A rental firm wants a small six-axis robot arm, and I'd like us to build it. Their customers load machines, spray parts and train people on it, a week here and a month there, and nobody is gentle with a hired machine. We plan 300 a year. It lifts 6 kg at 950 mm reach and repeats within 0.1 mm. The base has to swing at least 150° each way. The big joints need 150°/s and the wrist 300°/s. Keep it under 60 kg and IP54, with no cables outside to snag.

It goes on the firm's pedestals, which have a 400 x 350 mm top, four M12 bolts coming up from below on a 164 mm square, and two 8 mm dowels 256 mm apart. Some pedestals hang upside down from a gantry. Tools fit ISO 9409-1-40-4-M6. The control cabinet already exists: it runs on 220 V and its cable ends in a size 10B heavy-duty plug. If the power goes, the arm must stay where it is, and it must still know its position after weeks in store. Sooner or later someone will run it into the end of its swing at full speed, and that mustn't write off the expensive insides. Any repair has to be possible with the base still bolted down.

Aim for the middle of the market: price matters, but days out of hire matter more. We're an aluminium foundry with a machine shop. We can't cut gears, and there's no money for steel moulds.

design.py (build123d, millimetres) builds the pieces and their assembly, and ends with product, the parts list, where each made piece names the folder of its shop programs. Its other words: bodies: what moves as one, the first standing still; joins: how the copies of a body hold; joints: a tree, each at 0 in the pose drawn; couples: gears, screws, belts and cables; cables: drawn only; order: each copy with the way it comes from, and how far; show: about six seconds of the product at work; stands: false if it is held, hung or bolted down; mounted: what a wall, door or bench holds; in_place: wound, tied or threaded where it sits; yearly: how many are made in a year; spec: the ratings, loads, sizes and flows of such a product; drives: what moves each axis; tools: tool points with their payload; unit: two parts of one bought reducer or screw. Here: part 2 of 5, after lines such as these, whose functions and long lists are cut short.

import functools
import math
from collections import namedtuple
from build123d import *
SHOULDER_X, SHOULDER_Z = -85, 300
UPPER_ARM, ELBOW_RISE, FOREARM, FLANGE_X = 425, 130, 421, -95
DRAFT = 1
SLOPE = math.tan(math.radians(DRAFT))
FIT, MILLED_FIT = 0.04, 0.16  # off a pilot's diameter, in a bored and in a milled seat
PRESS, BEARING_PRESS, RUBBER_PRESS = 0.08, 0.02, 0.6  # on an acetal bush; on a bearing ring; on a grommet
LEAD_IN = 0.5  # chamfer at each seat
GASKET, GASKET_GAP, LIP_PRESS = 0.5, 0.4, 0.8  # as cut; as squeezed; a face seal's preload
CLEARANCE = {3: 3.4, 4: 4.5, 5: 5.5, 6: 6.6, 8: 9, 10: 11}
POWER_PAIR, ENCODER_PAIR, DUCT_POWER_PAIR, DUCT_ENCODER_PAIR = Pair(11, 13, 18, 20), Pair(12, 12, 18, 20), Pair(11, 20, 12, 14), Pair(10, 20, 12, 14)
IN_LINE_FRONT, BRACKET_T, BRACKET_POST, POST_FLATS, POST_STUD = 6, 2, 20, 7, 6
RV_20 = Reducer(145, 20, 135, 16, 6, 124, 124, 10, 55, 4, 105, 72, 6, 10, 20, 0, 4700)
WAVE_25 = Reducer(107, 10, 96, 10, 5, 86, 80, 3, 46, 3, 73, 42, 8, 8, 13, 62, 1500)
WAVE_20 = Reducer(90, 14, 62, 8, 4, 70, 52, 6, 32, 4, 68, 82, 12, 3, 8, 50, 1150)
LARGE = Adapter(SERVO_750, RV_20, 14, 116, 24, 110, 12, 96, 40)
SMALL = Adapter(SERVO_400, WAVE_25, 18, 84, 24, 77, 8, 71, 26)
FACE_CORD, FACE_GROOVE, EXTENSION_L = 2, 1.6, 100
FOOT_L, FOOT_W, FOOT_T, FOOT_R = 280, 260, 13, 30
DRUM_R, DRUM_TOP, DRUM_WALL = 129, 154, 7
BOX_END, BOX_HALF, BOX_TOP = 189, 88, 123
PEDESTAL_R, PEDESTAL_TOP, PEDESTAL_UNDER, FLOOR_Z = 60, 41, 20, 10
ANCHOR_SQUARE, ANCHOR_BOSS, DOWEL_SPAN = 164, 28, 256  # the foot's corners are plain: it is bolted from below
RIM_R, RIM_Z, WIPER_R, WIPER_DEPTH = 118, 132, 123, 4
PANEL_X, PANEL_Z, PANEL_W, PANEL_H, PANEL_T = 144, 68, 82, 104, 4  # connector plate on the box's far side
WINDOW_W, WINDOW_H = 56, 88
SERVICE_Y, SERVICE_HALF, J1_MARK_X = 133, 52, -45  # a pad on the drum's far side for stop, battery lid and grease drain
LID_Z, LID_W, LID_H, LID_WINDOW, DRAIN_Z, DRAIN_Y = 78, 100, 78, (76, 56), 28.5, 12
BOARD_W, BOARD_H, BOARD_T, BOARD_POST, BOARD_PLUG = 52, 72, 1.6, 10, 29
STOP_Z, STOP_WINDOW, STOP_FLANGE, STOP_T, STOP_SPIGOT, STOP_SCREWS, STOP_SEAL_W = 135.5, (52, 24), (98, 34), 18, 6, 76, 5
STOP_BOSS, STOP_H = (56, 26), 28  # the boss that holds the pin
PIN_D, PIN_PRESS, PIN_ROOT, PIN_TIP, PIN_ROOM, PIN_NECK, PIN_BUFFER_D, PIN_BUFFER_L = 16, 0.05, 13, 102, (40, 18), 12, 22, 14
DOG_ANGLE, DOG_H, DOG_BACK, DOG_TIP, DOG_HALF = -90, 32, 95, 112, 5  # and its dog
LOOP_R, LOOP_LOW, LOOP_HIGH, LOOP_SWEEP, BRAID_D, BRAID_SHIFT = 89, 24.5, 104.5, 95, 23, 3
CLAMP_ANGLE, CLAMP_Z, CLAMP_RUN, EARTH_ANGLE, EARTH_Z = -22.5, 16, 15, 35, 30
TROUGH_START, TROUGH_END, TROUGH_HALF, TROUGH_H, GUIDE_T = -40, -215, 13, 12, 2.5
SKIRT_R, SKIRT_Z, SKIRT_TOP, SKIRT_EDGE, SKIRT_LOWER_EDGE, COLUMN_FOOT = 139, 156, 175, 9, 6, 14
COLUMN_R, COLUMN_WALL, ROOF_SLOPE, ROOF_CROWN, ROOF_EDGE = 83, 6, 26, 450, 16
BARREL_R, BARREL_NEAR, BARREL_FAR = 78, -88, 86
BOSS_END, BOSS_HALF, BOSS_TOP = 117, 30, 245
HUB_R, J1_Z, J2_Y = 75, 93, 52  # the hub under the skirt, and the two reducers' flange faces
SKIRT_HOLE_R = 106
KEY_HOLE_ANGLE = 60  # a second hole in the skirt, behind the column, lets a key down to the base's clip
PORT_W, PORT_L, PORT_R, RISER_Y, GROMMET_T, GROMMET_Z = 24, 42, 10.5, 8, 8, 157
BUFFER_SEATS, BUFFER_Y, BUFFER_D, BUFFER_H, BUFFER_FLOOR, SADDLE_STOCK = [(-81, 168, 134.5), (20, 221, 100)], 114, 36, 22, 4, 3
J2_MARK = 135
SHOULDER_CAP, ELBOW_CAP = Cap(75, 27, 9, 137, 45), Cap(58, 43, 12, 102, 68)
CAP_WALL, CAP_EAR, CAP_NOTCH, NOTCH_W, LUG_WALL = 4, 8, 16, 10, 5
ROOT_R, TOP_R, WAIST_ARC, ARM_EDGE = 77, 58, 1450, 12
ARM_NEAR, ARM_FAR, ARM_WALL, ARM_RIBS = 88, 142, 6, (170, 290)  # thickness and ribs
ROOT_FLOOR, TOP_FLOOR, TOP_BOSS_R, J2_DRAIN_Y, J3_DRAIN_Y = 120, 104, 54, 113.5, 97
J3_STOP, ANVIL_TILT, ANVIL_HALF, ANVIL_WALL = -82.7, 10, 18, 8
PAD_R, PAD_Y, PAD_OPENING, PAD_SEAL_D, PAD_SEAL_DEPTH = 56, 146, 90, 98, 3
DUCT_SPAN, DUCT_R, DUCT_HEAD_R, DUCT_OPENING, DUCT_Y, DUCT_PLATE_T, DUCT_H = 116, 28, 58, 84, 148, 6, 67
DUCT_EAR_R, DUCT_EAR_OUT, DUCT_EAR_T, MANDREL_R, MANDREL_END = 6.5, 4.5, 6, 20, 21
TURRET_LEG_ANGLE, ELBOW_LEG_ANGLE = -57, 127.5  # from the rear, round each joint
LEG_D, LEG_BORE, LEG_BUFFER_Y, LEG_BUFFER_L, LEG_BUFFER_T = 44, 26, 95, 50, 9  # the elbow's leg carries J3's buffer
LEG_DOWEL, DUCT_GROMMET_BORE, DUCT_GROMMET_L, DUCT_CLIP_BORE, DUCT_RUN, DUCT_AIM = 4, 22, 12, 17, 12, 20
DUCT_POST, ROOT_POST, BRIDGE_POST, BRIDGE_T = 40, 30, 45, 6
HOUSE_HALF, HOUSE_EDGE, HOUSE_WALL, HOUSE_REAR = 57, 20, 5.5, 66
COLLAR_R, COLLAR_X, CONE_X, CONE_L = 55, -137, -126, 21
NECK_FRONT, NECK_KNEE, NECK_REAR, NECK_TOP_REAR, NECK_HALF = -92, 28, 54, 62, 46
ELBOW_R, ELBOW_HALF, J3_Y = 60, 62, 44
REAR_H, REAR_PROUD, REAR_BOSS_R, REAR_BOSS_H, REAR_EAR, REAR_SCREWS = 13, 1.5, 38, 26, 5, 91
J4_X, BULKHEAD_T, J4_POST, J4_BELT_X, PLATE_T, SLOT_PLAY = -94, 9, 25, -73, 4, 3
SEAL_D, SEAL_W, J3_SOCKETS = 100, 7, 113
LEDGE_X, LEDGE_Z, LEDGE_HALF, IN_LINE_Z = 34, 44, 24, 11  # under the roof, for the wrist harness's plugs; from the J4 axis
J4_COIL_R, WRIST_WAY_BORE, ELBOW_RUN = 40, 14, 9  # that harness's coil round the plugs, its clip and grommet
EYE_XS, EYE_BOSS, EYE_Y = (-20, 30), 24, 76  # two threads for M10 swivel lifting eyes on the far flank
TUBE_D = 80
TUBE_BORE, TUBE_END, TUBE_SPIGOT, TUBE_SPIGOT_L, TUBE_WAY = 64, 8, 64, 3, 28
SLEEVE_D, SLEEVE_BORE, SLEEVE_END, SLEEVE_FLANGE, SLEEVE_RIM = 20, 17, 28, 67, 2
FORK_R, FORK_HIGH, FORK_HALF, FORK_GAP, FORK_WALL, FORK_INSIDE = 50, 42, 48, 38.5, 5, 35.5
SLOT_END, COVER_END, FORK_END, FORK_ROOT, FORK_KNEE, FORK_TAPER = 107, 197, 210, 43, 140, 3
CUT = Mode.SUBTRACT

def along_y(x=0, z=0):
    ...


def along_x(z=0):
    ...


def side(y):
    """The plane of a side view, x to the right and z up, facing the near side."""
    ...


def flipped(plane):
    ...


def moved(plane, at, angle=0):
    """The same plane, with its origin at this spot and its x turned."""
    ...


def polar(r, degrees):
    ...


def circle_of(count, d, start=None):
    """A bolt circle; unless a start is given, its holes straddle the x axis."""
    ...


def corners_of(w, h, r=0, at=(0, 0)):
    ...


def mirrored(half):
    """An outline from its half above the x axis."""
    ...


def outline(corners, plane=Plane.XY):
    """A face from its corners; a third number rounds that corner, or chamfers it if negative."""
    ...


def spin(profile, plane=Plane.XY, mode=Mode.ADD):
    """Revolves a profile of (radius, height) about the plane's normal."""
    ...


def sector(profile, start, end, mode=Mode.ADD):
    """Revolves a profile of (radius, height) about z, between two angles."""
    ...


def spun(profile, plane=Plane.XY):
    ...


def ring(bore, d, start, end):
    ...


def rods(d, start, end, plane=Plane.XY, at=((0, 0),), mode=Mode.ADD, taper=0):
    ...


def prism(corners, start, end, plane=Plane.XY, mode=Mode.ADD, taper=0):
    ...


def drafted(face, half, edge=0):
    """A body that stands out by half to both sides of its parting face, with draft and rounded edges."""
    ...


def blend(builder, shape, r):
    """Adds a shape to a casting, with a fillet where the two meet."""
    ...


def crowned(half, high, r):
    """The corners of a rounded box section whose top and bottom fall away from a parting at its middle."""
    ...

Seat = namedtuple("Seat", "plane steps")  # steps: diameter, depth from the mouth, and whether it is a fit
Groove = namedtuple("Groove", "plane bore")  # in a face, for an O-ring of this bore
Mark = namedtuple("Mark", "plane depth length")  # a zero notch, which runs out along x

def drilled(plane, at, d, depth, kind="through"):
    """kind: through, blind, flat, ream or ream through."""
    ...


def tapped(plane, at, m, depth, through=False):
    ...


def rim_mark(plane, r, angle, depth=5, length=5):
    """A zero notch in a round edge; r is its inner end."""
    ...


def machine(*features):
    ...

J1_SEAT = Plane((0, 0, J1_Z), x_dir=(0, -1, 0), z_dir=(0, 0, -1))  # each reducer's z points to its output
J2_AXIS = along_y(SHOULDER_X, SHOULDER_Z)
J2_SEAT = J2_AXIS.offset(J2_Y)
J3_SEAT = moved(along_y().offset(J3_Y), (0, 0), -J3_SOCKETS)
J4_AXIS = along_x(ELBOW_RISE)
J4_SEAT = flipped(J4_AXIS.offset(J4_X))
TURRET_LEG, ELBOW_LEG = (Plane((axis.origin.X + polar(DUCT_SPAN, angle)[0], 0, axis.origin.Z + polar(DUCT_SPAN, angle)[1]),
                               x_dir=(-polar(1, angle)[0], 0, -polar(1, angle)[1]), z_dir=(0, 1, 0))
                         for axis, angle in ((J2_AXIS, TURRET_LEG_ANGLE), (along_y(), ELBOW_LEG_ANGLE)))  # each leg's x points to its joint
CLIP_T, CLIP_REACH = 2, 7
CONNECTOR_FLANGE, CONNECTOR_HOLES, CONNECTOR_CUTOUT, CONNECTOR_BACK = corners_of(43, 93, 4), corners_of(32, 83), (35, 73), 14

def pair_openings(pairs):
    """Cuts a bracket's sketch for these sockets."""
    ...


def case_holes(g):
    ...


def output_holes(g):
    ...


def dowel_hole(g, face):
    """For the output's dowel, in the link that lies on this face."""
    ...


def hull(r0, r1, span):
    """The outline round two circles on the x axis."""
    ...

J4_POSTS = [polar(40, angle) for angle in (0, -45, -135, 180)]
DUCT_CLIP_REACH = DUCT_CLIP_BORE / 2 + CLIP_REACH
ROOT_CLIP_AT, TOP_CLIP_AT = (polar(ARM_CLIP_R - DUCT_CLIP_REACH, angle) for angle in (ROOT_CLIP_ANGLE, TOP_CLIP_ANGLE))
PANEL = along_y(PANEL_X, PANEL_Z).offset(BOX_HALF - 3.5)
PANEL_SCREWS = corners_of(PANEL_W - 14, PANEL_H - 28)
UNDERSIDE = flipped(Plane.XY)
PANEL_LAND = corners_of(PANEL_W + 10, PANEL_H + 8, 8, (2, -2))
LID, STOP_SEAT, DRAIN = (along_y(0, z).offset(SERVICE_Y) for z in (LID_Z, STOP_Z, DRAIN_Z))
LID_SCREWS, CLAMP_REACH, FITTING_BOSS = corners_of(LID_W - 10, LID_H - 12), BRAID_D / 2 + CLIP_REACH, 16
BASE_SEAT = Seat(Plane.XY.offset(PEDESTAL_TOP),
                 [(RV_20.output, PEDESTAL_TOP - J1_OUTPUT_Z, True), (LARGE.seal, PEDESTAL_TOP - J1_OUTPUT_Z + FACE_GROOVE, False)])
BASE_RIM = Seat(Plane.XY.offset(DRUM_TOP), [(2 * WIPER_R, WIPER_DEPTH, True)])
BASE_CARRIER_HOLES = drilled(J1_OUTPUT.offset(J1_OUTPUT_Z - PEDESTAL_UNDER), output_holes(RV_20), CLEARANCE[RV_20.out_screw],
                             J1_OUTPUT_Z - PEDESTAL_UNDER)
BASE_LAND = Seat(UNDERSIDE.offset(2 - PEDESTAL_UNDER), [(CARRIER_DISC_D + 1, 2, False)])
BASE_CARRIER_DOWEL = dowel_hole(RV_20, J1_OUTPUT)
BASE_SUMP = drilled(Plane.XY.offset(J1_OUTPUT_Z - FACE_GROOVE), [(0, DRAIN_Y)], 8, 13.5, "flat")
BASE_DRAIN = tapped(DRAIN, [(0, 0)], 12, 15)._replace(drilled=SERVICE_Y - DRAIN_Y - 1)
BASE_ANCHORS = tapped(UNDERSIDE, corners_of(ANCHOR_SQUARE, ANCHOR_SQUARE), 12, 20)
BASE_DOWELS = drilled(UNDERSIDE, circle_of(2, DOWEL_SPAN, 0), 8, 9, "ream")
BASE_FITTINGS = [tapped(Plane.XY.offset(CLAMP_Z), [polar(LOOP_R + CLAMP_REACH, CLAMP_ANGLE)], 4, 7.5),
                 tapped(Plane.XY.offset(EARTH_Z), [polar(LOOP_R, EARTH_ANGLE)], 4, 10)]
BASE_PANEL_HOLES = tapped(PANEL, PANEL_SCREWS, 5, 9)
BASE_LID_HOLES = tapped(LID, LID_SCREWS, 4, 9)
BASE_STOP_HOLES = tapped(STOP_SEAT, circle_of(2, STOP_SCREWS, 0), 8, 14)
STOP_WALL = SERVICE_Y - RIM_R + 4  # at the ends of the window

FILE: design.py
BASE_MARK = Mark(moved(along_y(J1_MARK_X, DRUM_TOP - 4).offset(SERVICE_Y), (0, 0), -90), 2, 7)


@functools.cache
def base_skin(stock=0):
    parting = Plane.XY.offset(FOOT_T)
    with BuildPart() as skin:
        prism(corners_of(FOOT_L, FOOT_W, FOOT_R), 0, FOOT_T + stock, flipped(parting), taper=DRAFT)
        rods(2 * DRUM_R, FOOT_T, DRUM_TOP + stock, taper=DRAFT)
        prism([(0, -BOX_HALF), (BOX_END, -BOX_HALF, 3), (BOX_END, BOX_HALF, 3), (0, BOX_HALF)], FOOT_T, BOX_TOP, taper=DRAFT)
        prism(corners_of(2 * SERVICE_HALF, SERVICE_Y + 3 + stock / 2, 3, (0, (SERVICE_Y + 3 + stock / 2) / 2)), FOOT_T, DRUM_TOP + stock, taper=DRAFT)
    return skin.part


def base_recess(stock=0):
    """Room under the pedestal for the heads of the carrier's screws."""
    return spun([(0, -stock), (PEDESTAL_R - 9, -stock), (PEDESTAL_R - 10, PEDESTAL_UNDER - 2, 3), (0, PEDESTAL_UNDER - 2)])


@functools.cache
def base_room(stock=0):
    wall = DRUM_R - DRUM_WALL
    with BuildPart() as room:
        spin([(0, PEDESTAL_TOP + stock), (PEDESTAL_R, PEDESTAL_TOP + stock), (PEDESTAL_R + 1, FLOOR_Z, 4), (wall, FLOOR_Z, 4),
              (wall - 2, RIM_Z - 4), (RIM_R, RIM_Z), (RIM_R, DRUM_TOP + stock), (0, DRUM_TOP + stock)], Plane.XY.rotated((0, 0, 180)))
        with BuildPart(mode=Mode.PRIVATE) as box:
            prism([(PEDESTAL_R + 10, 8 - BOX_HALF), (BOX_END - 8, 8 - BOX_HALF), (BOX_END - 8, BOX_HALF - 19), (PEDESTAL_R + 10, BOX_HALF - 19)],
                  FOOT_T + DRUM_WALL, BOX_TOP - DRUM_WALL)
            fillet(box.edges(), 4)
        add(box.part)
        prism(corners_of(WINDOW_W, WINDOW_H, 6), -20, 2 + stock, PANEL)
        rods(ANCHOR_BOSS, 0, 33, at=BASE_ANCHORS.at, mode=CUT, taper=2)
        prism(corners_of(*LID_WINDOW, 1.5), -25, 5 + stock, LID)
        for holes, faced in zip(BASE_FITTINGS, (0, stock)):
            rods(FITTING_BOSS, 0, holes.plane.origin.Z + faced, at=holes.at, mode=CUT, taper=2)
        prism([(-11, 0), (11, 0), (11, DRAIN_Z + 10, 8), (-11, DRAIN_Z + 10, 8)], -DRUM_R, 5 - PEDESTAL_R, side(0), CUT)
        for r, way in ((LOOP_R - TROUGH_HALF, -1), (LOOP_R + TROUGH_HALF, 1)):  # a trough for the harness loop's lower run
            sector([(r, 0), (r, FLOOR_Z + TROUGH_H, 1.5), (r + 4 * way, FLOOR_Z + TROUGH_H, 1.5), (r + 6 * way, 0)], TROUGH_START, TROUGH_END, CUT)
    return room.part


def oblong(size, plane=Plane.XY, play=0):
    with BuildSketch(plane) as sketch:
        SlotOverall(size[0] - play, size[1] - play)
    return sketch.sketch.face()


def make_base():
    with BuildPart() as base:
        add(base_skin())
        add(base_room(), mode=CUT)
        add(base_recess(), mode=CUT)
        prism(PANEL_LAND, 0, 5, PANEL, CUT)
        prism(corners_of(3 * SERVICE_HALF, 2 * DRUM_TOP), 0, 10, LID, CUT)
        extrude(oblong(STOP_WINDOW, STOP_SEAT), -STOP_WALL, mode=CUT)
        machine(BASE_SEAT, BASE_RIM, BASE_LAND, BASE_CARRIER_HOLES, BASE_CARRIER_DOWEL, BASE_SUMP, BASE_DRAIN, BASE_ANCHORS, BASE_DOWELS,
                *BASE_FITTINGS, BASE_PANEL_HOLES, BASE_LID_HOLES, BASE_STOP_HOLES, BASE_MARK)
    return base.part


# J1's fixed stop is a soft steel pin that reaches in through the drum's wall. Its buffer takes a slow touch. An overrun at full speed and
# load (100 J) bends the pin 25 degrees at its root, with 225 N m: that is 6.4 kN at the dog and 710 N m on J1, under the reducer's shock
# rating of 833. The turret stands after 9 degrees, before the harness loop ends. A bent pin is changed with its block, from outside.
BLOCK_TOP, STOP_SEAL = Plane.XY.offset(STOP_H), STOP_WINDOW[0] + 2 * STOP_SEAL_W
BLOCK_HOLES = drilled(Plane.XY.offset(STOP_T), BASE_STOP_HOLES.at, CLEARANCE[8], STOP_T)
BLOCK_PIN_HOLE = drilled(BLOCK_TOP, [(0, 0)], PIN_D, STOP_H - PIN_ROOT, "ream through")
PIN_END, PIN_BEAD = PIN_TIP - SERVICE_Y, 1.5
PIN_PROFILE = [(0, PIN_END), (PIN_NECK / 2 + 1, PIN_END, -LEAD_IN), (PIN_NECK / 2 + 1, PIN_END + PIN_BEAD + PIN_BUFFER_L),
               (PIN_D / 2 - 0.05, PIN_END + PIN_BEAD + PIN_BUFFER_L, -LEAD_IN), (PIN_D / 2 - 0.05, PIN_ROOT - 1), ((PIN_D + PIN_PRESS) / 2, PIN_ROOT),
               ((PIN_D + PIN_PRESS) / 2, STOP_H), (PIN_D / 2 + 1.5, STOP_H), (PIN_D / 2 + 1.5, STOP_H + 2, -LEAD_IN), (0, STOP_H + 2)]


def make_stop_block():
    """It bears on its two ends, with a gasket in the recess between them, and leaves the pin room to bend"""
    with BuildPart() as block:
        extrude(oblong(STOP_FLANGE), STOP_T)
        extrude(oblong(STOP_BOSS), STOP_H)
        prism(corners_of(STOP_SEAL, 2 * STOP_FLANGE[1]), 0, GASKET_GAP, mode=CUT)
        extrude(oblong(STOP_WINDOW, Plane.XY.offset(-STOP_SPIGOT), MILLED_FIT), STOP_SPIGOT + GASKET_GAP)
        chamfer(block.faces().sort_by(Axis.Z)[0].edges(), LEAD_IN)
        extrude(oblong(PIN_ROOM, Plane.XY.offset(-STOP_SPIGOT)), STOP_SPIGOT + PIN_ROOT, mode=CUT)
        machine(BLOCK_HOLES, BLOCK_PIN_HOLE)
    return block.part


def stop_face():
    with BuildSketch() as sketch:
        RectangleRounded(STOP_SEAL - 1, STOP_FLANGE[1], 3)
        add(oblong(STOP_WINDOW), mode=CUT)
    return sketch.face()


def make_stop_pin():
    """The bead at its tip keeps the buffer on"""
    with BuildPart() as pin:
        spin(PIN_PROFILE)
        spin(ring(PIN_NECK, PIN_D, PIN_END + PIN_BEAD, PIN_END + PIN_BEAD + PIN_BUFFER_L), mode=CUT)
    return pin.part


BOARD_SCREWS = corners_of(BOARD_W - 8, BOARD_H - 8)
CELL_X, CELL_PLUS, CELL_L = 9, 19, 52  # two AA holders, each with two pegs
CELL_PEGS = [(x + dx, CELL_PLUS - dy) for x in (-CELL_X, CELL_X) for dx, dy in ((6, 2.75), (-6, CELL_L - 2.75))]
PANEL_CONNECTOR_HOLES = tapped(Plane.XY.offset(PANEL_T), CONNECTOR_HOLES, 4, PANEL_T, True)
LID_BOARD_HOLES = tapped(Plane.XY.offset(PANEL_T), [(y, x) for x, y in BOARD_SCREWS], 3, PANEL_T, True)


def panel_face(opening):
    with BuildSketch() as sketch:
        RectangleRounded(PANEL_W, PANEL_H, 6)
        RectangleRounded(*opening, 3, mode=CUT)
        with Locations(*PANEL_SCREWS):
            Circle(CLEARANCE[5] / 2, mode=CUT)
    return sketch.face()


def make_connector_plate():
    with BuildPart() as plate:
        extrude(panel_face(CONNECTOR_CUTOUT), PANEL_T)
        machine(PANEL_CONNECTOR_HOLES)
    return plate.part


def lid_face(opening=None):
    with BuildSketch() as sketch:
        RectangleRounded(LID_W, LID_H, 5)
        if opening:
            RectangleRounded(*opening, 1.5, mode=CUT)
        with Locations(*LID_SCREWS):
            Circle(CLEARANCE[4] / 2, mode=CUT)
    return sketch.face()


def make_battery_lid():
    """The cells come out with it, on a lead of their own"""
    with BuildPart() as lid:
        extrude(lid_face(), PANEL_T)
        machine(LID_BOARD_HOLES)
    return lid.part


def make_battery_board():
    """Two lithium cells that keep the encoders' turn counts"""
    with BuildPart() as board:
        prism(corners_of(BOARD_W, BOARD_H, 2), 0, BOARD_T)
        rods(3.2, 0, BOARD_T, at=BOARD_SCREWS, mode=CUT)
        rods(2.6, 0, BOARD_T, at=CELL_PEGS, mode=CUT)
    return board.part


# ================================================================ turret
HUB_Z = J1_Z + LARGE.thick
ROOF = Vector(polar(1, 90 - ROOF_SLOPE)[0], 0, polar(1, 90 - ROOF_SLOPE)[1])
LEG_CIRCLE = (LEG_D + LEG_BORE) / 2
LEG_SCREWS, LEG_DOWELS = circle_of(3, LEG_CIRCLE), circle_of(2, LEG_CIRCLE)
TURRET_J1_SEAT = Seat(J1_SEAT.offset(-LARGE.thick), [(LARGE.spigot, LARGE.length - LARGE.thick + 2, True)])
TURRET_J1_HOLES = tapped(J1_SEAT.offset(-LARGE.thick), case_holes(RV_20), RV_20.screw, 13)
TURRET_J2_SEAT = Seat(J2_AXIS.offset(BARREL_FAR),
                      [(RV_20.flange + 1, BARREL_FAR - J2_Y + LARGE.thick, False), (LARGE.spigot, BARREL_FAR - J2_Y + LARGE.length + 2, True)])
TURRET_J2_HOLES = tapped(J2_SEAT.offset(-LARGE.thick), case_holes(RV_20), RV_20.screw, 13)
TURRET_CAP_HOLES = tapped(flipped(J2_AXIS.offset(BARREL_NEAR)), circle_of(4, SHOULDER_CAP.circle, SHOULDER_CAP.start), 4, 9)
TURRET_CLIP_HOLE = tapped(TURRET_CAP_HOLES.plane, [(0, 14 - BARREL_R)], 4, 9)
TURRET_LEG_HOLES = tapped(TURRET_LEG.offset(DUCT_Y), LEG_SCREWS, 4, 11)
TURRET_LEG_DOWELS = drilled(TURRET_LEG_HOLES.plane, LEG_DOWELS, LEG_DOWEL, 6, "ream")
SKIRT = UNDERSIDE.offset(-SKIRT_Z)
TURRET_SKIRT_HOLE = tapped(SKIRT, [(-SKIRT_HOLE_R, 0)], 10, SKIRT_TOP - SKIRT_Z + 2, True)  # plugged from below
TURRET_KEY_HOLE = TURRET_SKIRT_HOLE._replace(at=[polar(LOOP_R + CLAMP_REACH, -KEY_HOLE_ANGLE)])  # plugged from above
DOG, DOG_SCREWS, DOG_DOWELS = moved(SKIRT, (0, 0), -DOG_ANGLE), mirrored([(86, 15)]), mirrored([(80, 35)])
TURRET_DOG_HOLES, TURRET_DOG_DOWELS = tapped(DOG, DOG_SCREWS, 8, 14), drilled(DOG, DOG_DOWELS, 10, 12.5, "ream")
TURRET_GUIDE_HOLES = tapped(SKIRT, [polar(LOOP_R + 1, angle) for angle in (48, 132, 205)], 5, 12)
HUB_FLAT = Plane((*polar(LOOP_R - CLAMP_RUN, CLAMP_ANGLE), LOOP_HIGH + BRAID_SHIFT + CLAMP_REACH), x_dir=polar(1, CLAMP_ANGLE - 90),
                 z_dir=polar(1, CLAMP_ANGLE))
TURRET_CLAMP_HOLE = tapped(HUB_FLAT, [(0, 0)], 4, 8)
BUFFERS = [Plane((x, BUFFER_Y, z), x_dir=(0, 1, 0), z_dir=(polar(1, angle)[0], 0, polar(1, angle)[1])) for x, z, angle in BUFFER_SEATS]
BUFFER_FACES = [[(BARREL_FAR + 1 - BUFFER_Y, -BUFFER_D / 2 - 5), (30, -BUFFER_D / 2 - 5), (30, end), (BARREL_FAR + 1 - BUFFER_Y, end)]
                for end in (40, BUFFER_D / 2 + 1)]
TURRET_BUFFER_HOLES = [tapped(seat, [(0, 0)], 6, 9.5) for seat in BUFFERS]
TURRET_MARKS = [Mark(moved(along_y(J1_MARK_X, SKIRT_Z + 4).offset(SERVICE_Y), (0, 0), 90), 2, 7),
                rim_mark(TURRET_J2_SEAT.plane, BARREL_R - 3, J2_MARK)]
PORT = corners_of(PORT_W, PORT_L, PORT_R, (LOOP_R, 0))


def leg(plane, start, stock):
    """The hollow post that takes the harness past the upper arm"""
    top = DUCT_Y + stock
    return spun([(0, start), (LEG_D / 2 + (DUCT_Y - start) * SLOPE, start), (LEG_D / 2 - stock * SLOPE, top), (0, top)], plane)


def barrel(r, near, far, plane):
    return spun([(0, near), (r + near * SLOPE, near), (r, 0), (r - far * SLOPE, far), (0, far)], plane)


def underside(r, under, stock):
    """The stock under a disc has draft toward the far side."""
    return Plane((0, 0, under - stock / 2 - r * SLOPE), z_dir=(0, -SLOPE, 1)) if stock else Plane.XY.offset(under)


def sloped_disc(r, under, top, stock, edge=0):
    """A disc whose top has draft toward the far side. Its lower edge may be cast round."""
    with BuildPart() as body:
        spin([(0, under), (r, under, edge), (r, top + 5), (0, top + 5)])
        split(bisect_by=Plane((0, 0, top), z_dir=(0, SLOPE, 1)), keep=Keep.BOTTOM)
        if stock:
            rods(2 * (r - edge), under - 10, under)
            split(bisect_by=underside(r, under, stock), keep=Keep.TOP)
    return body.part


def saddle(stock):
    """Carries J2's two buffers, and takes their blow into skirt and column"""
    (front, rear), half = BUFFERS, BUFFER_D / 2
    corners = [seat.from_local_coords((0, across, high)) for seat, across, high in
               ((front, 2 * half, SADDLE_STOCK), (front, -half, SADDLE_STOCK), (rear, half, -6),
                (rear, half, SADDLE_STOCK), (rear, -half, SADDLE_STOCK))]
    spots = [(at.X, at.Z) for at in corners]
    with BuildPart() as body:
        prism([*spots[:2], (TURRET_LEG.origin.X - half, spots[1][1], 8), (TURRET_LEG.origin.X, TURRET_LEG.origin.Z), *spots[2:],
               (spots[-1][0], spots[0][1])], 0, SERVICE_Y - 1, side(SERVICE_Y), taper=-DRAFT)
        split(bisect_by=underside(SKIRT_R, SKIRT_Z, stock), keep=Keep.TOP)
    return body.part


def column(builder, inset):
    """Cuts a column off under its sloping, crowned roof, which runs into the barrel."""
    with Locations(J2_AXIS.origin + ROOF * (BARREL_R - 3 - ROOF_CROWN)):
        Cylinder(ROOF_CROWN - inset, 2 * ROOF_CROWN, rotation=(0, 90 + ROOF_SLOPE, 0), mode=Mode.INTERSECT)
    fillet(builder.faces().sort_by(Axis.Z)[-1].edges(), ROOF_EDGE - inset)
    prism([(-100, SHOULDER_Z), (-100, 420), (-35, 420), (-75, SHOULDER_Z)], -100, 100, side(0), CUT)


@functools.cache
def turret_skin(stock=0):
    with BuildPart() as skin:
        add(sloped_disc(SKIRT_R, SKIRT_Z, SKIRT_TOP + 1, stock, SKIRT_LOWER_EDGE))
        fillet(skin.faces().sort_by(Axis.Z)[-1].edges(), SKIRT_EDGE)
        blend(skin, spun([(0, SKIRT_Z + 5), (COLUMN_R, SKIRT_Z + 5), (COLUMN_R, 400), (0, 400)]), COLUMN_FOOT)
        add(sloped_disc(HUB_R, HUB_Z, SKIRT_TOP - 5, stock))
        split(bisect_by=Plane.XZ, keep=Keep.BOTTOM)
        mirror(about=Plane.XZ)
        column(skin, 0)
        blend(skin, barrel(BARREL_R, -110, 110, J2_AXIS), 6)
        for end, way in ((BARREL_NEAR - stock, -1), (BARREL_FAR + stock, 1)):
            rods(2 * BARREL_R + 20, end, way * 120, J2_AXIS, mode=CUT)
        blend(skin, drafted(outline([(60, SKIRT_Z + 8), (BOSS_END, SKIRT_Z + 8), (BOSS_END, BOSS_TOP, 20), (60, BOSS_TOP)], side(0)), BOSS_HALF, 8),
              4)
        add(saddle(stock))
        add(leg(TURRET_LEG, 60, stock))
    return skin.part


@functools.cache
def turret_room(stock=0):
    inside, throat, seat = BARREL_R - COLUMN_WALL - 1, LARGE.spigot / 2 - 2, J2_Y - LARGE.thick
    with BuildPart() as room:
        spin([(0, HUB_Z - 2 * stock), (throat, HUB_Z - 2 * stock), (throat, HUB_Z + 22), (HUB_R - 8, HUB_Z + 32),
              (HUB_R - 8, SKIRT_TOP - 8), (COLUMN_R - COLUMN_WALL, SKIRT_TOP + 4), (COLUMN_R - COLUMN_WALL, 400), (0, 400)])
        column(room, COLUMN_WALL)
        spin([(0, seat - 24), (BARREL_R - 2.5, seat - 24, 6), (BARREL_R - 0.5, BARREL_FAR), (0, BARREL_FAR)], J2_AXIS, CUT)
        spin([(0, BARREL_NEAR - stock), (inside, BARREL_NEAR - stock), (inside, seat - 30, 10), (throat, seat - 20), (throat, seat + 2),
              (RV_20.flange / 2 - 2, seat + 2, 3), (RV_20.flange / 2 - 2, BARREL_FAR + stock), (0, BARREL_FAR + stock)], J2_AXIS)
        rods(14, -17, stock, TURRET_CAP_HOLES.plane, TURRET_CAP_HOLES.at, CUT)
        rods(16, -17, stock, TURRET_CLIP_HOLE.plane, TURRET_CLIP_HOLE.at, CUT)
        add(drafted(outline([(55, SKIRT_TOP - 3), (BOSS_END - 5, SKIRT_TOP - 3), (BOSS_END - 5, BOSS_TOP - 5, 15), (55, BOSS_TOP - 5)], side(0)),
                    BOSS_HALF - 5, 3))
        rods(LEG_BORE, 55, DUCT_Y + stock, TURRET_LEG)
    return room.part


def make_turret():
    with BuildPart() as turret:
        add(turret_skin())
        add(turret_room(), mode=CUT)
        prism(PORT, SKIRT_Z, SKIRT_TOP - 2, mode=CUT)
        prism(corners_of(30, 2 * (SKIRT_Z - HUB_FLAT.origin.Z)), 0, 3, HUB_FLAT, CUT)
        for seat, face in zip(BUFFERS, BUFFER_FACES):
            prism(face, 0, 30, seat, CUT)
        machine(TURRET_J1_SEAT, TURRET_J1_HOLES, TURRET_J2_SEAT, TURRET_J2_HOLES, TURRET_CAP_HOLES, TURRET_LEG_HOLES, TURRET_LEG_DOWELS,
                TURRET_SKIRT_HOLE, TURRET_KEY_HOLE, TURRET_CLIP_HOLE, TURRET_DOG_HOLES, TURRET_DOG_DOWELS, TURRET_GUIDE_HOLES, TURRET_CLAMP_HOLE,
                *TURRET_BUFFER_HOLES, *TURRET_MARKS)
    return turret.part


# The dog hangs under the skirt, z downward. Its back follows the hub, and its finger meets the stop pin's buffer.
DOG_OUTLINE = mirrored([(DOG_TIP, DOG_HALF, 2), (DOG_BACK, DOG_HALF, 4.5), (DOG_BACK, 26, 10), (88, 44, 3), (65.5, 43, 3), (HUB_R + 2, 14, 20)])
DOG_HEADS = drilled(Plane.XY.offset(DOG_H), DOG_SCREWS, 14, 9, "flat")
DOG_HOLES = drilled(DOG_HEADS.plane, DOG_SCREWS, CLEARANCE[8], DOG_H)
DOG_DOWEL_HOLES = drilled(UNDERSIDE, DOG_DOWELS, 10, 12.5, "ream")


def make_stop_dog():
    """J1's moving stop"""
    with BuildPart() as dog:
        prism(DOG_OUTLINE, 0, DOG_H)
        machine(DOG_HEADS, DOG_HOLES, DOG_DOWEL_HOLES)
    return dog.part


GUIDE_Z = LOOP_HIGH + BRAID_SHIFT + BRAID_D / 2
GUIDE_POSTS, GUIDE_EAR = [(x, -y) for x, y in TURRET_GUIDE_HOLES.at], 6

def make_loop_guide():
    """The roof that the harness loop's upper run springs up into, on three posts from the skirt"""
    lip = LOOP_R + TROUGH_HALF
    with BuildPart() as guide:
        sector([(HUB_R + 2, GUIDE_Z), (lip, GUIDE_Z, 6), (lip, GUIDE_Z - TROUGH_H, 1), (lip + GUIDE_T, GUIDE_Z - TROUGH_H, 1),
                (lip + GUIDE_T, GUIDE_Z + GUIDE_T, 6), (HUB_R + 2, GUIDE_Z + GUIDE_T)], TROUGH_START, TROUGH_END)
        rods(16, GUIDE_Z, SKIRT_Z, at=GUIDE_POSTS)
        rods(10, GUIDE_Z, SKIRT_Z - GUIDE_EAR, at=GUIDE_POSTS, mode=CUT)
        rods(CLEARANCE[5], GUIDE_Z, SKIRT_Z, at=GUIDE_POSTS, mode=CUT)
    return guide.part


def make_harness_grommet():
    """Keeps the harness off the edges of the skirt's port; it is slit with a knife to go round it"""
    with BuildPart() as grommet:
        prism(corners_of(PORT_W + RUBBER_PRESS, PORT_L + RUBBER_PRESS, PORT_R + RUBBER_PRESS / 2), 0, GROMMET_T)
        prism(corners_of(19, 23, 8, (0, RISER_Y - BRAID_SHIFT)), 0, GROMMET_T, mode=CUT)
    return grommet.part


# ================================================================ caps and covers
# Each lies on z = 0. Its screws sit in notches, given as the screw's place and the way the notch opens.
def cap_notches(c):
    return [(polar(c.circle / 2, c.start + 90 * k), c.start + 90 * k) for k in range(4)]


REAR_NOTCHES = list(zip(corners_of(REAR_SCREWS, REAR_SCREWS - 1), (45, 135, 225, 315)))
# A duct's leg is at the origin, and its joint lies on x. Its cover's screws stand on ears outside the wall, well clear of the seal's track.
DUCT_FLARE = math.degrees(math.asin((DUCT_HEAD_R - DUCT_R) / DUCT_SPAN))
DUCT_EARS = mirrored([tuple(Vector(at, 0) + Vector(polar(r + DUCT_EAR_OUT, angle)) + Vector(polar(along, DUCT_FLARE)))[:2]
                      for at, r, angle, along in ((DUCT_SPAN, DUCT_HEAD_R, 0, 0), (DUCT_SPAN, DUCT_HEAD_R, 85, 0), (0, DUCT_R, 90 + DUCT_FLARE, 42))])
DUCT_EARS += [(-DUCT_R - DUCT_EAR_OUT, 0)]


def notch_holes(notches, ear):
    return drilled(Plane.XY.offset(ear), [at for at, way in notches], CLEARANCE[4], ear)


def notch_slots(notches, width, z):
    with BuildSketch(Plane.XY.offset(z)) as sketch:
        for at, way in notches:
            with Locations(Location(at, way) * Pos(10, 0)):
                SlotCenterToCenter(20, width)
    return sketch.sketch


def dish(face, high, edge, draft=2 * DRAFT):
    """A drafted cover on its seat, with a rounded top edge."""
    with BuildPart() as body:
        extrude(face, high, taper=draft)
        fillet(body.faces().sort_by(Axis.Z)[-1].edges(), edge)
    return body.part


def lugged(room, notches, width=NOTCH_W):
    """A cover's room, less the lug behind each notch."""
    with BuildPart() as rest:
        add(room)
        for notch in notches:
            extrude(notch_slots([notch], width + 2 * LUG_WALL, 50), -50, taper=2 * DRAFT, mode=CUT)
    return rest.part


def disc(r):
    return Face(Wire.make_circle(r))


def cap_shell(c):
    """A cover's skin and the room inside it."""
    return dish(disc(c.r), c.high, c.edge), lugged(dish(disc(c.r - CAP_WALL), c.high - CAP_WALL, c.edge - CAP_WALL), cap_notches(c), CAP_NOTCH)


def rear_cap_shell():
    with BuildPart() as skin:
        add(dish(outline(crowned(HOUSE_HALF + REAR_PROUD, HOUSE_HALF + REAR_PROUD, HOUSE_EDGE + REAR_PROUD)), REAR_H, 10))
        blend(skin, dish(disc(REAR_BOSS_R), REAR_BOSS_H, 5), 2)
    with BuildPart() as room:
        add(lugged(dish(outline(corners_of(2 * HOUSE_HALF - 10, 2 * HOUSE_HALF - 11, HOUSE_EDGE - 5)), REAR_H - CAP_WALL, 6), REAR_NOTCHES))
        add(dish(disc(REAR_BOSS_R - CAP_WALL), REAR_BOSS_H - CAP_WALL, 3))
    return skin.part, room.part


def duct_face():
    body = hull(DUCT_R, DUCT_HEAD_R, DUCT_SPAN)
    with BuildSketch() as sketch:
        add(body)
        with Locations(*DUCT_EARS):
            Circle(DUCT_EAR_R)
        roots = [v for v in sketch.vertices() if body.distance_to(v) < 1e-3 and min(math.dist((v.X, v.Y), at) for at in DUCT_EARS) < DUCT_EAR_R + 0.1]
        fillet(roots, 4)
    return sketch.face()


def duct_cover_shell():
    """A mandrel hangs from the roof into the coil, so that this can't close further than it should."""
    roof, bore = DUCT_H - CAP_WALL, MANDREL_R - CAP_WALL
    with BuildPart() as skin:
        extrude(duct_face(), DUCT_EAR_T, taper=DRAFT)
        add(dish(hull(DUCT_R, DUCT_HEAD_R, DUCT_SPAN), DUCT_H, 10, DRAFT))
    with BuildPart() as room:
        add(dish(hull(DUCT_R - CAP_WALL, DUCT_HEAD_R - CAP_WALL, DUCT_SPAN), roof, 6, DRAFT))
        flare = (roof - MANDREL_END) * SLOPE
        spin([(bore, MANDREL_END, 1.5), (MANDREL_R, MANDREL_END, 1.5), (MANDREL_R + flare, roof, 3), (MANDREL_R + 6, roof), (MANDREL_R + 6, roof + 1),
              (bore - 6, roof + 1), (bore - 6, roof), (bore - flare, roof, 3)], moved(Plane.XY, (DUCT_SPAN, 0)), CUT)
    return skin.part, room.part


def make_cap(shell, notches, ear, width=NOTCH_W):
    skin, room = shell
    with BuildPart() as cap:
        add(skin)
        add(room, mode=CUT)
        extrude(notch_slots(notches, width, ear), 50, mode=CUT)
        machine(notch_holes(notches, ear))
    return cap.part


@functools.cache
def make_shoulder_cap():
    return make_cap(cap_shell(SHOULDER_CAP), cap_notches(SHOULDER_CAP), CAP_EAR, CAP_NOTCH)


@functools.cache
def make_elbow_cap():
    return make_cap(cap_shell(ELBOW_CAP), cap_notches(ELBOW_CAP), CAP_EAR, CAP_NOTCH)


@functools.cache
def make_rear_cap():
    return make_cap(rear_cap_shell(), REAR_NOTCHES, REAR_EAR)


DUCT_COVER_HOLES = drilled(Plane.XY.offset(DUCT_EAR_T), DUCT_EARS, CLEARANCE[4], DUCT_EAR_T)
DUCT_COVER_LANDS = drilled(Plane.XY.offset(DUCT_EAR_T), DUCT_EARS, 8, 1, "flat")


@functools.cache
def make_duct_cover():
    skin, room = duct_cover_shell()
    with BuildPart() as cover:
        add(skin)
        add(room, mode=CUT)
        machine(DUCT_COVER_HOLES, DUCT_COVER_LANDS)
    return cover.part


# The harness stands up out of the leg into two plugs, and runs from them through a clip to the coil's tangent
DUCT_TOP = Plane.XY.offset(DUCT_PLATE_T)
DUCT_PAIRS, DUCT_POSTS = [(DUCT_POWER_PAIR, (-6.5, 0)), (DUCT_ENCODER_PAIR, (6.5, 0))], mirrored([(16, 22)])
DUCT_CLIP = moved(moved(DUCT_TOP, (0, 0), DUCT_AIM), (46, -DUCT_CLIP_REACH))
DUCT_PLATE_HOLES = tapped(DUCT_TOP, DUCT_EARS + DUCT_POSTS + [tuple(DUCT_CLIP.origin)[:2]], 4, DUCT_PLATE_T, True)
DUCT_LEG_HOLES = drilled(DUCT_TOP, LEG_SCREWS, CLEARANCE[4], DUCT_PLATE_T)
DUCT_LEG_DOWEL = drilled(DUCT_TOP, LEG_DOWELS[:1], LEG_DOWEL, DUCT_PLATE_T, "ream through")
DUCT_SLOT, DUCT_SLOT_W, DUCT_SLOT_L = moved(DUCT_TOP, LEG_DOWELS[1]), LEG_DOWEL + FIT, 5  # for the second dowel; it points at the first
DUCT_WAYS = [Seat(moved(DUCT_TOP, (x, 0)), [(d, DUCT_PLATE_T, True)]) for x, d in ((0, LEG_BORE), (DUCT_SPAN, DUCT_OPENING))]


def make_duct_plate():
    """It lies on its leg metal to metal, and two dowels centre its head on the joint; the grommet closes the seam."""
    with BuildPart() as plate:
        extrude(duct_face(), DUCT_PLATE_T)
        machine(*DUCT_WAYS, DUCT_PLATE_HOLES, DUCT_LEG_HOLES, DUCT_LEG_DOWEL)
        with BuildSketch(DUCT_SLOT):
            SlotOverall(DUCT_SLOT_L, DUCT_SLOT_W, rotation=90)
        extrude(amount=-DUCT_PLATE_T, mode=CUT)
    return plate.part


def make_duct_bracket():
    """Here, under each duct's cover, the harness is parted."""
    x, y = DUCT_POSTS[0]
    with BuildPart() as bracket:
        with BuildSketch():
            add(outline(mirrored([(x + 5, y + 6, 5), (-19, 17, 16)])))
            with Locations(Rot(0, 0, DUCT_AIM - 90)):
                pair_openings(DUCT_PAIRS)
            with Locations(*DUCT_POSTS):
                Circle(CLEARANCE[4] / 2, mode=CUT)
        extrude(amount=BRACKET_T)
    return bracket.part


# ================================================================ upper arm
ARM_MID, ARM_HALF = (ARM_NEAR + ARM_FAR) / 2, (ARM_FAR - ARM_NEAR) / 2
ARM_ROOT, ARM_TOP = along_y(), along_y(UPPER_ARM)
J2_OUTPUT_Y, J3_OUTPUT_Y, TOP_BOSS_Y = J2_Y + RV_20.length, J3_Y + WAVE_25.length, ELBOW_HALF + 2
ARM_J2_SEAT = Seat(flipped(ARM_ROOT.offset(ARM_NEAR)),
                   [(RV_20.body + 2, J2_OUTPUT_Y - 3 - ARM_NEAR, False), (RV_20.output, J2_OUTPUT_Y - ARM_NEAR, True),
                    (LARGE.seal, J2_OUTPUT_Y + FACE_GROOVE - ARM_NEAR, False)])
ARM_J3_SEAT = Seat(flipped(ARM_TOP.offset(TOP_BOSS_Y)),
                   [(WAVE_25.body + 3, J3_OUTPUT_Y - 2.5 - TOP_BOSS_Y, False), (WAVE_25.output, J3_OUTPUT_Y - TOP_BOSS_Y, True),
                    (SMALL.seal, J3_OUTPUT_Y + FACE_GROOVE - TOP_BOSS_Y, False)])
ARM_J2_HOLES = drilled(ARM_ROOT.offset(ROOT_FLOOR), output_holes(RV_20), CLEARANCE[RV_20.out_screw], ROOT_FLOOR - J2_OUTPUT_Y)
ARM_J3_HOLES = drilled(ARM_TOP.offset(TOP_FLOOR), output_holes(WAVE_25), CLEARANCE[WAVE_25.out_screw], TOP_FLOOR - J3_OUTPUT_Y)
ARM_DOWELS = [dowel_hole(RV_20, ARM_ROOT.offset(J2_OUTPUT_Y)), dowel_hole(WAVE_25, ARM_TOP.offset(J3_OUTPUT_Y))]
ARM_KEY_HOLE = tapped(ARM_J3_HOLES.plane, [(0, 0)], 6, ARM_J3_HOLES.depth - FACE_GROOVE, True)  # plugged; for the screw on J3's motor shaft
# Old grease leaves each output inside its O-ring, and runs out to a plug in that end of the arm
ARM_SUMPS = [drilled(flipped(hub.offset(y + FACE_GROOVE)), [(x, 0)], d, drain + d / 2 - y - FACE_GROOVE, "flat")
             for hub, y, x, d, drain in ((ARM_ROOT, J2_OUTPUT_Y, -14, 6, J2_DRAIN_Y), (ARM_TOP, J3_OUTPUT_Y, 8.5, 4, J3_DRAIN_Y))]
ARM_ENDS = [Plane((x, y, 0), x_dir=(0, 1, 0), z_dir=(way, 0, 0)) for x, y, way in ((-ROOT_R, J2_DRAIN_Y, -1), (UPPER_ARM + TOP_R, J3_DRAIN_Y, 1))]
ARM_DRAIN_MOUTHS = [tapped(end, [(0, 0)], 6, 11) for end in ARM_ENDS]
ARM_DRAINS = [drilled(end, [(0, 0)], d, r - abs(sump.at[0][0]), "blind")
              for end, sump, d, r in zip(ARM_ENDS, ARM_SUMPS, (5, 4), (ROOT_R, TOP_R))]
BRIDGE_POSTS, ARM_EARTH_AT = [polar(35, angle) for angle in (20, 55)], (-33, 14)
ARM_FITTINGS = tapped(ARM_J3_HOLES.plane, [ARM_EARTH_AT, *BRIDGE_POSTS], 4, 9)
ARM_CLIP_RELIEF = drilled(ARM_J2_HOLES.plane, [ROOT_CLIP_AT], 6, 3, "flat")  # for the stud of the clip's standoff
ARM_LAND = PAD_OPENING - 0.5  # machined under the pressure discs
ARM_SEAL_SEATS = [Seat(hub.offset(PAD_Y), [(PAD_SEAL_D, PAD_SEAL_DEPTH, True)]) for hub in (ARM_ROOT, ARM_TOP)]
ARM_MARKS = [rim_mark(ARM_J2_SEAT.plane, ROOT_R - 8, J2_MARK, length=9), rim_mark(ARM_J3_SEAT.plane, TOP_BOSS_R - 2, 90)]


def arm_outline(inset):
    """Two round ends, joined by a hollow arc on each side."""
    root, top = WAIST_ARC + ROOT_R, WAIST_ARC + TOP_R
    x = (root ** 2 - top ** 2 + UPPER_ARM ** 2) / (2 * UPPER_ARM)
    centre, end = Vector(x, math.sqrt(root ** 2 - x ** 2)), Vector(UPPER_ARM, 0)
    a, waist, b = centre.normalized() * (ROOT_R - inset), centre - Vector(0, WAIST_ARC + inset), end + (centre - end).normalized() * (TOP_R - inset)
    with BuildSketch() as sketch:
        with BuildLine():
            ThreePointArc(a, waist, b)
            mirror(about=Plane.XZ)
            ThreePointArc(a, (inset - ROOT_R, 0), (a.X, -a.Y))
            ThreePointArc(b, (UPPER_ARM + TOP_R - inset, 0), (b.X, -b.Y))
        make_face()
    return side(ARM_MID) * sketch.face()


def anvil(inset=0):
    """J3's lower stop: its face is tangent to the leg's buffer where that has come at J3_STOP. Set in by its wall, it is the room inside."""
    normal, along = Vector(polar(1, 90 - ANVIL_TILT)), Vector(polar(1, -ANVIL_TILT))
    touch = Vector(UPPER_ARM, 0) + Vector(polar(DUCT_SPAN, ELBOW_LEG_ANGLE - 90 - J3_STOP)) - normal * (LEG_D / 2 + LEG_BUFFER_T)
    roof, foot = touch - normal * inset, TOP_R - ARM_EDGE - inset
    (x0, z0, _), (x1, z1, _) = roof - along * (6 - inset / 2), roof + along * (14 - inset / 3)
    return drafted(outline([(x0 - (z0 - foot), foot), (x0, z0, 8), (x1, z1, 8), (x1 + (z1 - foot), foot)], side(ARM_MID)), ANVIL_HALF - inset, 4)


@functools.cache
def arm_skin(stock=0):
    with BuildPart() as skin:
        add(drafted(arm_outline(0), ARM_HALF, ARM_EDGE))
        add(anvil())
        rods(2 * PAD_R, 0, PAD_Y + stock - ARM_MID, ARM_ROOT.offset(ARM_MID), [(0, 0), (UPPER_ARM, 0)], taper=DRAFT)
        rods(2 * TOP_BOSS_R + 2, 0, ARM_MID - TOP_BOSS_Y + stock, flipped(ARM_TOP.offset(ARM_MID)), taper=DRAFT)
        if stock:
            for seat in (ARM_J2_SEAT, ARM_J3_SEAT):
                (d, depth, fit), mouth = seat.steps[0], seat.plane
                spin([(0, stock), (d / 2 - stock, stock), (d / 2 - stock - 1, stock - depth, 3), (0, stock - depth)], mouth, CUT)
    return skin.part


@functools.cache
def arm_room(stock=0):
    with BuildPart() as room:
        add(drafted(arm_outline(ARM_WALL), ARM_HALF - ARM_WALL, ARM_EDGE - ARM_WALL))
        spin([(0, ARM_NEAR), (ROOT_R - 4, ARM_NEAR), (ROOT_R - 2, ARM_NEAR + 8), (ROOT_R - 2, ROOT_FLOOR), (0, ROOT_FLOOR)], ARM_ROOT, CUT)
        spin([(0, ARM_NEAR), (TOP_R - 4, ARM_NEAR), (TOP_R - 4, TOP_FLOOR), (0, TOP_FLOOR)], ARM_TOP, CUT)
        for hub in (ARM_ROOT, ARM_TOP):
            spin([(0, ARM_FAR - ARM_WALL - 1), (PAD_OPENING / 2 + 6, ARM_FAR - ARM_WALL - 1), (PAD_OPENING / 2, ARM_FAR - 2, 3),
                  (PAD_OPENING / 2, PAD_Y + stock), (0, PAD_Y + stock)], hub)
        if stock:
            for holes in (ARM_J2_HOLES, ARM_J3_HOLES):
                rods(ARM_LAND - 1, 0, stock, holes.plane, mode=CUT, taper=10)
        for x in ARM_RIBS:
            prism([(x - 4, ARM_NEAR), (x - 2.5, ARM_MID - 2, 2), (x + 2.5, ARM_MID - 2, 2), (x + 4, ARM_NEAR)], -ROOT_R, ROOT_R, mode=CUT)
        for way in (1, -1):  # the walls are thicker where J2's buffers meet them
            prism([(62, way * 66), (80, way * 54, 20), (125, way * 49, 20), (145, way * 56)], ARM_NEAR, ARM_FAR, along_y(), CUT)
        blend(room, anvil(ANVIL_WALL), 3)
    return room.part


def make_upper_arm():
    with BuildPart() as arm:
        add(arm_skin())
        add(arm_room(), mode=CUT)
        machine(ARM_J2_SEAT, ARM_J3_SEAT, ARM_J2_HOLES, ARM_J3_HOLES, *ARM_DOWELS, ARM_KEY_HOLE, *ARM_SUMPS, *ARM_DRAIN_MOUTHS, *ARM_DRAINS,
                ARM_FITTINGS, ARM_CLIP_RELIEF, *ARM_SEAL_SEATS, *ARM_MARKS)
    return arm.part


BRIDGE_CLIP_HOLE = tapped(Plane.XY.offset(BRIDGE_T), [TOP_CLIP_AT], 4, BRIDGE_T, True)
BRIDGE_HOLES = drilled(BRIDGE_CLIP_HOLE.plane, BRIDGE_POSTS, CLEARANCE[4], BRIDGE_T)


def make_clip_bridge():
    """Carries the J3 coil's clip over the heads of the output screws, on two standoffs"""
    with BuildPart() as bridge:
        with BuildSketch():
            Polygon(TOP_CLIP_AT, *BRIDGE_POSTS, align=None)
            offset(amount=5.5)
        extrude(amount=BRIDGE_T)
        machine(BRIDGE_CLIP_HOLE, BRIDGE_HOLES)
    return bridge.part


# ================================================================ elbow housing
BULKHEAD_X = J4_X + BULKHEAD_T
BULKHEAD_FACE = 91
# The J3 seat is bored right through the throat, which the motor's corners pass closely.
ELBOW_J3_SEAT = Seat(J3_SEAT.offset(ELBOW_HALF - J3_Y),
                     [(WAVE_25.flange + 1, ELBOW_HALF - J3_Y + SMALL.thick, False), (SMALL.spigot, ELBOW_HALF - J3_Y + SMALL.length + 15, True)])
ELBOW_J3_HOLES = tapped(J3_SEAT.offset(-SMALL.thick), case_holes(WAVE_25), WAVE_25.screw, 14)
ELBOW_J4_SEAT = Seat(flipped(J4_AXIS.offset(COLLAR_X)),
                     [(SEAL_D, SEAL_W, True), (WAVE_20.flange + 2, J4_X - COLLAR_X, False), (WAVE_20.rear, BULKHEAD_X - COLLAR_X, True)])
ELBOW_J4_HOLES = drilled(J4_SEAT, case_holes(WAVE_20), CLEARANCE[WAVE_20.screw], BULKHEAD_T)
ELBOW_POST_HOLES = tapped(J4_SEAT, [(y, -z) for y, z in J4_POSTS], 5, BULKHEAD_T, True)
ELBOW_CAP_HOLES = tapped(side(-ELBOW_HALF), [at for at, way in cap_notches(ELBOW_CAP)], 4, 9)
ELBOW_REAR_HOLES = tapped(J4_AXIS.offset(HOUSE_REAR), [at for at, way in REAR_NOTCHES], 4, 9)
ELBOW_LEG_HOLES = tapped(ELBOW_LEG.offset(DUCT_Y), LEG_SCREWS, 4, 11)
ELBOW_LEG_DOWELS = TURRET_LEG_DOWELS._replace(plane=ELBOW_LEG_HOLES.plane)
LEDGE, LEDGE_W = J4_AXIS.offset(LEDGE_X), 12
ELBOW_LEDGE_HOLES = tapped(LEDGE, [(y, LEDGE_Z) for y in (7 - LEDGE_HALF, LEDGE_HALF - 7, 0)], 4, 7.5)  # the last is the earth point
ELBOW_EYE_HOLES = tapped(along_y(0, ELBOW_RISE).offset(EYE_Y), [(x, 0) for x in EYE_XS], 10, 16)
ELBOW_MARKS = [rim_mark(along_y().offset(ELBOW_HALF), ELBOW_R - 3, 180), rim_mark(ELBOW_J4_SEAT.plane, COLLAR_R - 2.5, 0)]


def neck(inset):
    top = ELBOW_RISE - 30
    return outline([(NECK_FRONT + inset, top), (NECK_FRONT + inset, NECK_KNEE + inset / 3, 20 - inset), (-45 + inset, -35 + inset),
                    (40 - inset, -35 + inset), (NECK_REAR - inset, 0), (NECK_TOP_REAR - inset, top)], side(0))


@functools.cache
def elbow_skin(stock=0):
    corner = HOUSE_HALF + HOUSE_EDGE - 2
    with BuildPart() as skin:
        prism(crowned(HOUSE_HALF, HOUSE_HALF, HOUSE_EDGE), COLLAR_X - 10, HOUSE_REAR + 10, J4_AXIS)
        spin([(0, COLLAR_X - 2 * stock), (COLLAR_R, COLLAR_X - 2 * stock), (COLLAR_R, CONE_X), (corner, CONE_X + CONE_L),
              (corner, HOUSE_REAR + 2 * stock), (0, HOUSE_REAR + 2 * stock)], J4_AXIS, Mode.INTERSECT)
        if stock:
            add(drafted(outline([(COLLAR_X - stock, 0), (HOUSE_REAR + stock, 0), (HOUSE_REAR + stock, 200), (COLLAR_X - stock, 200)], side(0)),
                        corner), mode=Mode.INTERSECT)
        blend(skin, drafted(neck(0), NECK_HALF, 10), 5)
        blend(skin, barrel(ELBOW_R, -ELBOW_HALF - stock, ELBOW_HALF + stock, along_y()), 3)
        blend(skin, leg(ELBOW_LEG, 40, stock), 4)
        for x in EYE_XS:
            blend(skin, spun([(0, 40), (EYE_BOSS / 2 + 1, 40), (EYE_BOSS / 2, EYE_Y + stock), (0, EYE_Y + stock)], along_y(x, ELBOW_RISE)), 4)
    return skin.part


@functools.cache
def elbow_room(stock=0):
    inside, throat, seat, across = ELBOW_R - 6.5, SMALL.spigot / 2 - 2, J3_Y - SMALL.thick, 2 * (HOUSE_HALF - HOUSE_WALL)
    with BuildPart() as room:
        prism(corners_of(across, across - 1, HOUSE_EDGE - HOUSE_WALL), BULKHEAD_X + 1.5, HOUSE_REAR + 2 * stock, J4_AXIS)
        add(drafted(neck(5), NECK_HALF - 5, 5))
        prism(corners_of(20, 240, at=(BULKHEAD_X + 1.5 - 10, ELBOW_RISE)), -60, 60, side(0), CUT)
        spin([(0, seat - 21), (ELBOW_R - 3, seat - 21, 5), (ELBOW_R - 2, ELBOW_HALF), (0, ELBOW_HALF)], along_y(), CUT)
        spin([(0, -ELBOW_HALF - stock), (inside, -ELBOW_HALF - stock), (inside, seat - 28, 10), (throat, seat - 19), (throat, seat + 2),
              (WAVE_25.flange / 2 - 2, seat + 2, 3), (WAVE_25.flange / 2 - 2, ELBOW_HALF + stock), (0, ELBOW_HALF + stock)], along_y())
        spin([(0, COLLAR_X - 2 * stock), (WAVE_20.flange / 2 - 1, COLLAR_X - 2 * stock), (WAVE_20.flange / 2 - 1, J4_X - 2, 3),
              (WAVE_20.rear / 2 - 2, J4_X - 2), (WAVE_20.rear / 2 - 2, BULKHEAD_X + 3), (0, BULKHEAD_X + 3)], J4_AXIS)
        for holes in (ELBOW_CAP_HOLES, ELBOW_REAR_HOLES):
            rods(13, -16, 2 * stock, holes.plane, holes.at, CUT)
        rods(LEG_BORE, 36, DUCT_Y + stock, ELBOW_LEG)
        prism([(LEDGE_X + 3, LEDGE_Z - 5.5), (LEDGE_X + 3, HOUSE_HALF), (LEDGE_X - 28, HOUSE_HALF), (LEDGE_X - 14, LEDGE_Z - 5.5, 3)],
              -LEDGE_HALF, LEDGE_HALF, moved(side(0), (0, ELBOW_RISE)), CUT)
    return room.part


def make_elbow_housing():
    with BuildPart() as housing:
        add(elbow_skin())
        add(elbow_room(), mode=CUT)
        rods(BULKHEAD_FACE, BULKHEAD_X, BULKHEAD_X + 3, J4_AXIS, mode=CUT)
        prism(corners_of(2 * LEDGE_HALF + LEDGE_W, LEDGE_W, at=(0, LEDGE_Z)), 0, 4, LEDGE, CUT)
        machine(ELBOW_J3_SEAT, ELBOW_J3_HOLES, ELBOW_J4_SEAT, ELBOW_J4_HOLES, ELBOW_POST_HOLES, ELBOW_CAP_HOLES, ELBOW_REAR_HOLES, ELBOW_LEG_HOLES,
                ELBOW_LEG_DOWELS, ELBOW_LEDGE_HOLES, ELBOW_EYE_HOLES, *ELBOW_MARKS)
    return housing.part


PAIR_SIDES = [(POWER_PAIR, -9.25), (ENCODER_PAIR, 7.25)]
ELBOW_PAIRS = [(p, (y, z)) for z in (IN_LINE_Z, -IN_LINE_Z) for p, y in PAIR_SIDES]  # J6's and J5's
ELBOW_CLIP_AT = (J4_COIL_R - WRIST_WAY_BORE / 2 - CLIP_REACH, 0)


def make_elbow_bracket():
    """Here, behind the rear cap, the wrist harness is parted for a change of the J4 belt. An ear carries that harness's clip"""
    half, ear, bottom = 19, ELBOW_CLIP_AT[0] + 6, -IN_LINE_Z - 12
    head = [(half, LEDGE_Z - 12, 3), (LEDGE_HALF, LEDGE_Z - 6, 3), (LEDGE_HALF, LEDGE_Z + 5.5, 3)]
    with BuildPart() as bracket:
        with BuildSketch():
            add(outline([(half, bottom, 3), (half, -14, 3), (ear, -5, 4), (ear, 5, 4), (half, 14, 3), *head,
                         *((-y, z, r) for y, z, r in head[::-1]), (-half, bottom, 3)]))
            pair_openings(ELBOW_PAIRS)
            with Locations(*ELBOW_LEDGE_HOLES.at, ELBOW_CLIP_AT):
                Circle(CLEARANCE[4] / 2, mode=CUT)
        extrude(amount=BRACKET_T)
    return bracket.part


# ================================================================ forearm
# The tube stands on the J4 output, z toward the wrist.
TUBE_L, TUBE_FLANGE = FOREARM - FORK_END + J4_X - WAVE_20.length, J4_X - WAVE_20.length - COLLAR_X
TUBE_SCREWS, TUBE_DOWEL, TUBE_STEP = circle_of(6, 52), [(26, 0)], WAVE_20.proud + SLEEVE_RIM + 0.1
TUBE_PROFILE = [(WAVE_20.output / 2, 0, -LEAD_IN), (WAVE_20.flange / 2, 0, -1), (WAVE_20.flange / 2, TUBE_FLANGE, -LEAD_IN),
                (TUBE_D / 2, TUBE_FLANGE), (TUBE_D / 2, TUBE_L, -LEAD_IN), (TUBE_SPIGOT / 2 - FIT / 2, TUBE_L),
                (TUBE_SPIGOT / 2 - FIT / 2, TUBE_L + TUBE_SPIGOT_L, -LEAD_IN), (TUBE_WAY / 2, TUBE_L + TUBE_SPIGOT_L, -1),
                (TUBE_WAY / 2, TUBE_L - TUBE_END, -1), (TUBE_BORE / 2, TUBE_L - TUBE_END), (TUBE_BORE / 2, TUBE_STEP),
                (WAVE_20.output / 2, TUBE_STEP)]
TUBE_GROOVE = Groove(Plane.XY.offset(TUBE_L), TUBE_SPIGOT + 6)
TUBE_REAR_HOLES = tapped(UNDERSIDE, output_holes(WAVE_20), WAVE_20.out_screw, 7)
TUBE_FRONT_HOLES = drilled(Plane.XY.offset(TUBE_L + TUBE_SPIGOT_L), TUBE_SCREWS, CLEARANCE[5], TUBE_END + TUBE_SPIGOT_L)
TUBE_DOWEL_HOLE = drilled(Plane.XY.offset(TUBE_L + TUBE_SPIGOT_L), TUBE_DOWEL, 5, 6, "ream")
TUBE_MARK = Mark(Plane((TUBE_D / 2, 0, TUBE_FLANGE + 3), x_dir=(0, 0, 1), z_dir=(1, 0, 0)), 1, 8)


def make_forearm_tube():
    with BuildPart() as tube:
        spin(TUBE_PROFILE)
        machine(TUBE_REAR_HOLES, TUBE_FRONT_HOLES, TUBE_DOWEL_HOLE, TUBE_GROOVE, TUBE_MARK)
    return tube.part


SLEEVE_L = WAVE_20.length + WAVE_20.proud + SLEEVE_END
SLEEVE_PROFILE = [(SLEEVE_BORE / 2, -SLEEVE_L, -0.3), (SLEEVE_D / 2 - 0.2, -SLEEVE_L, -0.3), (SLEEVE_D / 2 - 0.2, -9),
                  (SLEEVE_D / 2 + PRESS / 2, -8), (SLEEVE_D / 2 + PRESS / 2, 0), (SLEEVE_FLANGE / 2, 0), (SLEEVE_FLANGE / 2, SLEEVE_RIM),
                  (SLEEVE_BORE / 2, SLEEVE_RIM, -1)]


def make_cable_sleeve():
    """Keeps the harness off the fast hollow shaft; its flange is shut in between the J4 output and the tube"""
    with BuildPart() as sleeve:
        spin(SLEEVE_PROFILE)
    return sleeve.part


COVER_SCREWS = mirrored([(COVER_END - 11, FORK_HIGH - 9), (80, FORK_HIGH - 5.5), polar(FORK_R - 5, 135)])
FORK_BACK = along_x().offset(FORK_END)
FORK_NEAR, FORK_FAR = side(-FORK_HALF), along_y().offset(FORK_HALF)
FORK_EARTH_AT, CLAMP_SCREWS = (68, -25), [(4, 9), (4, -9)]
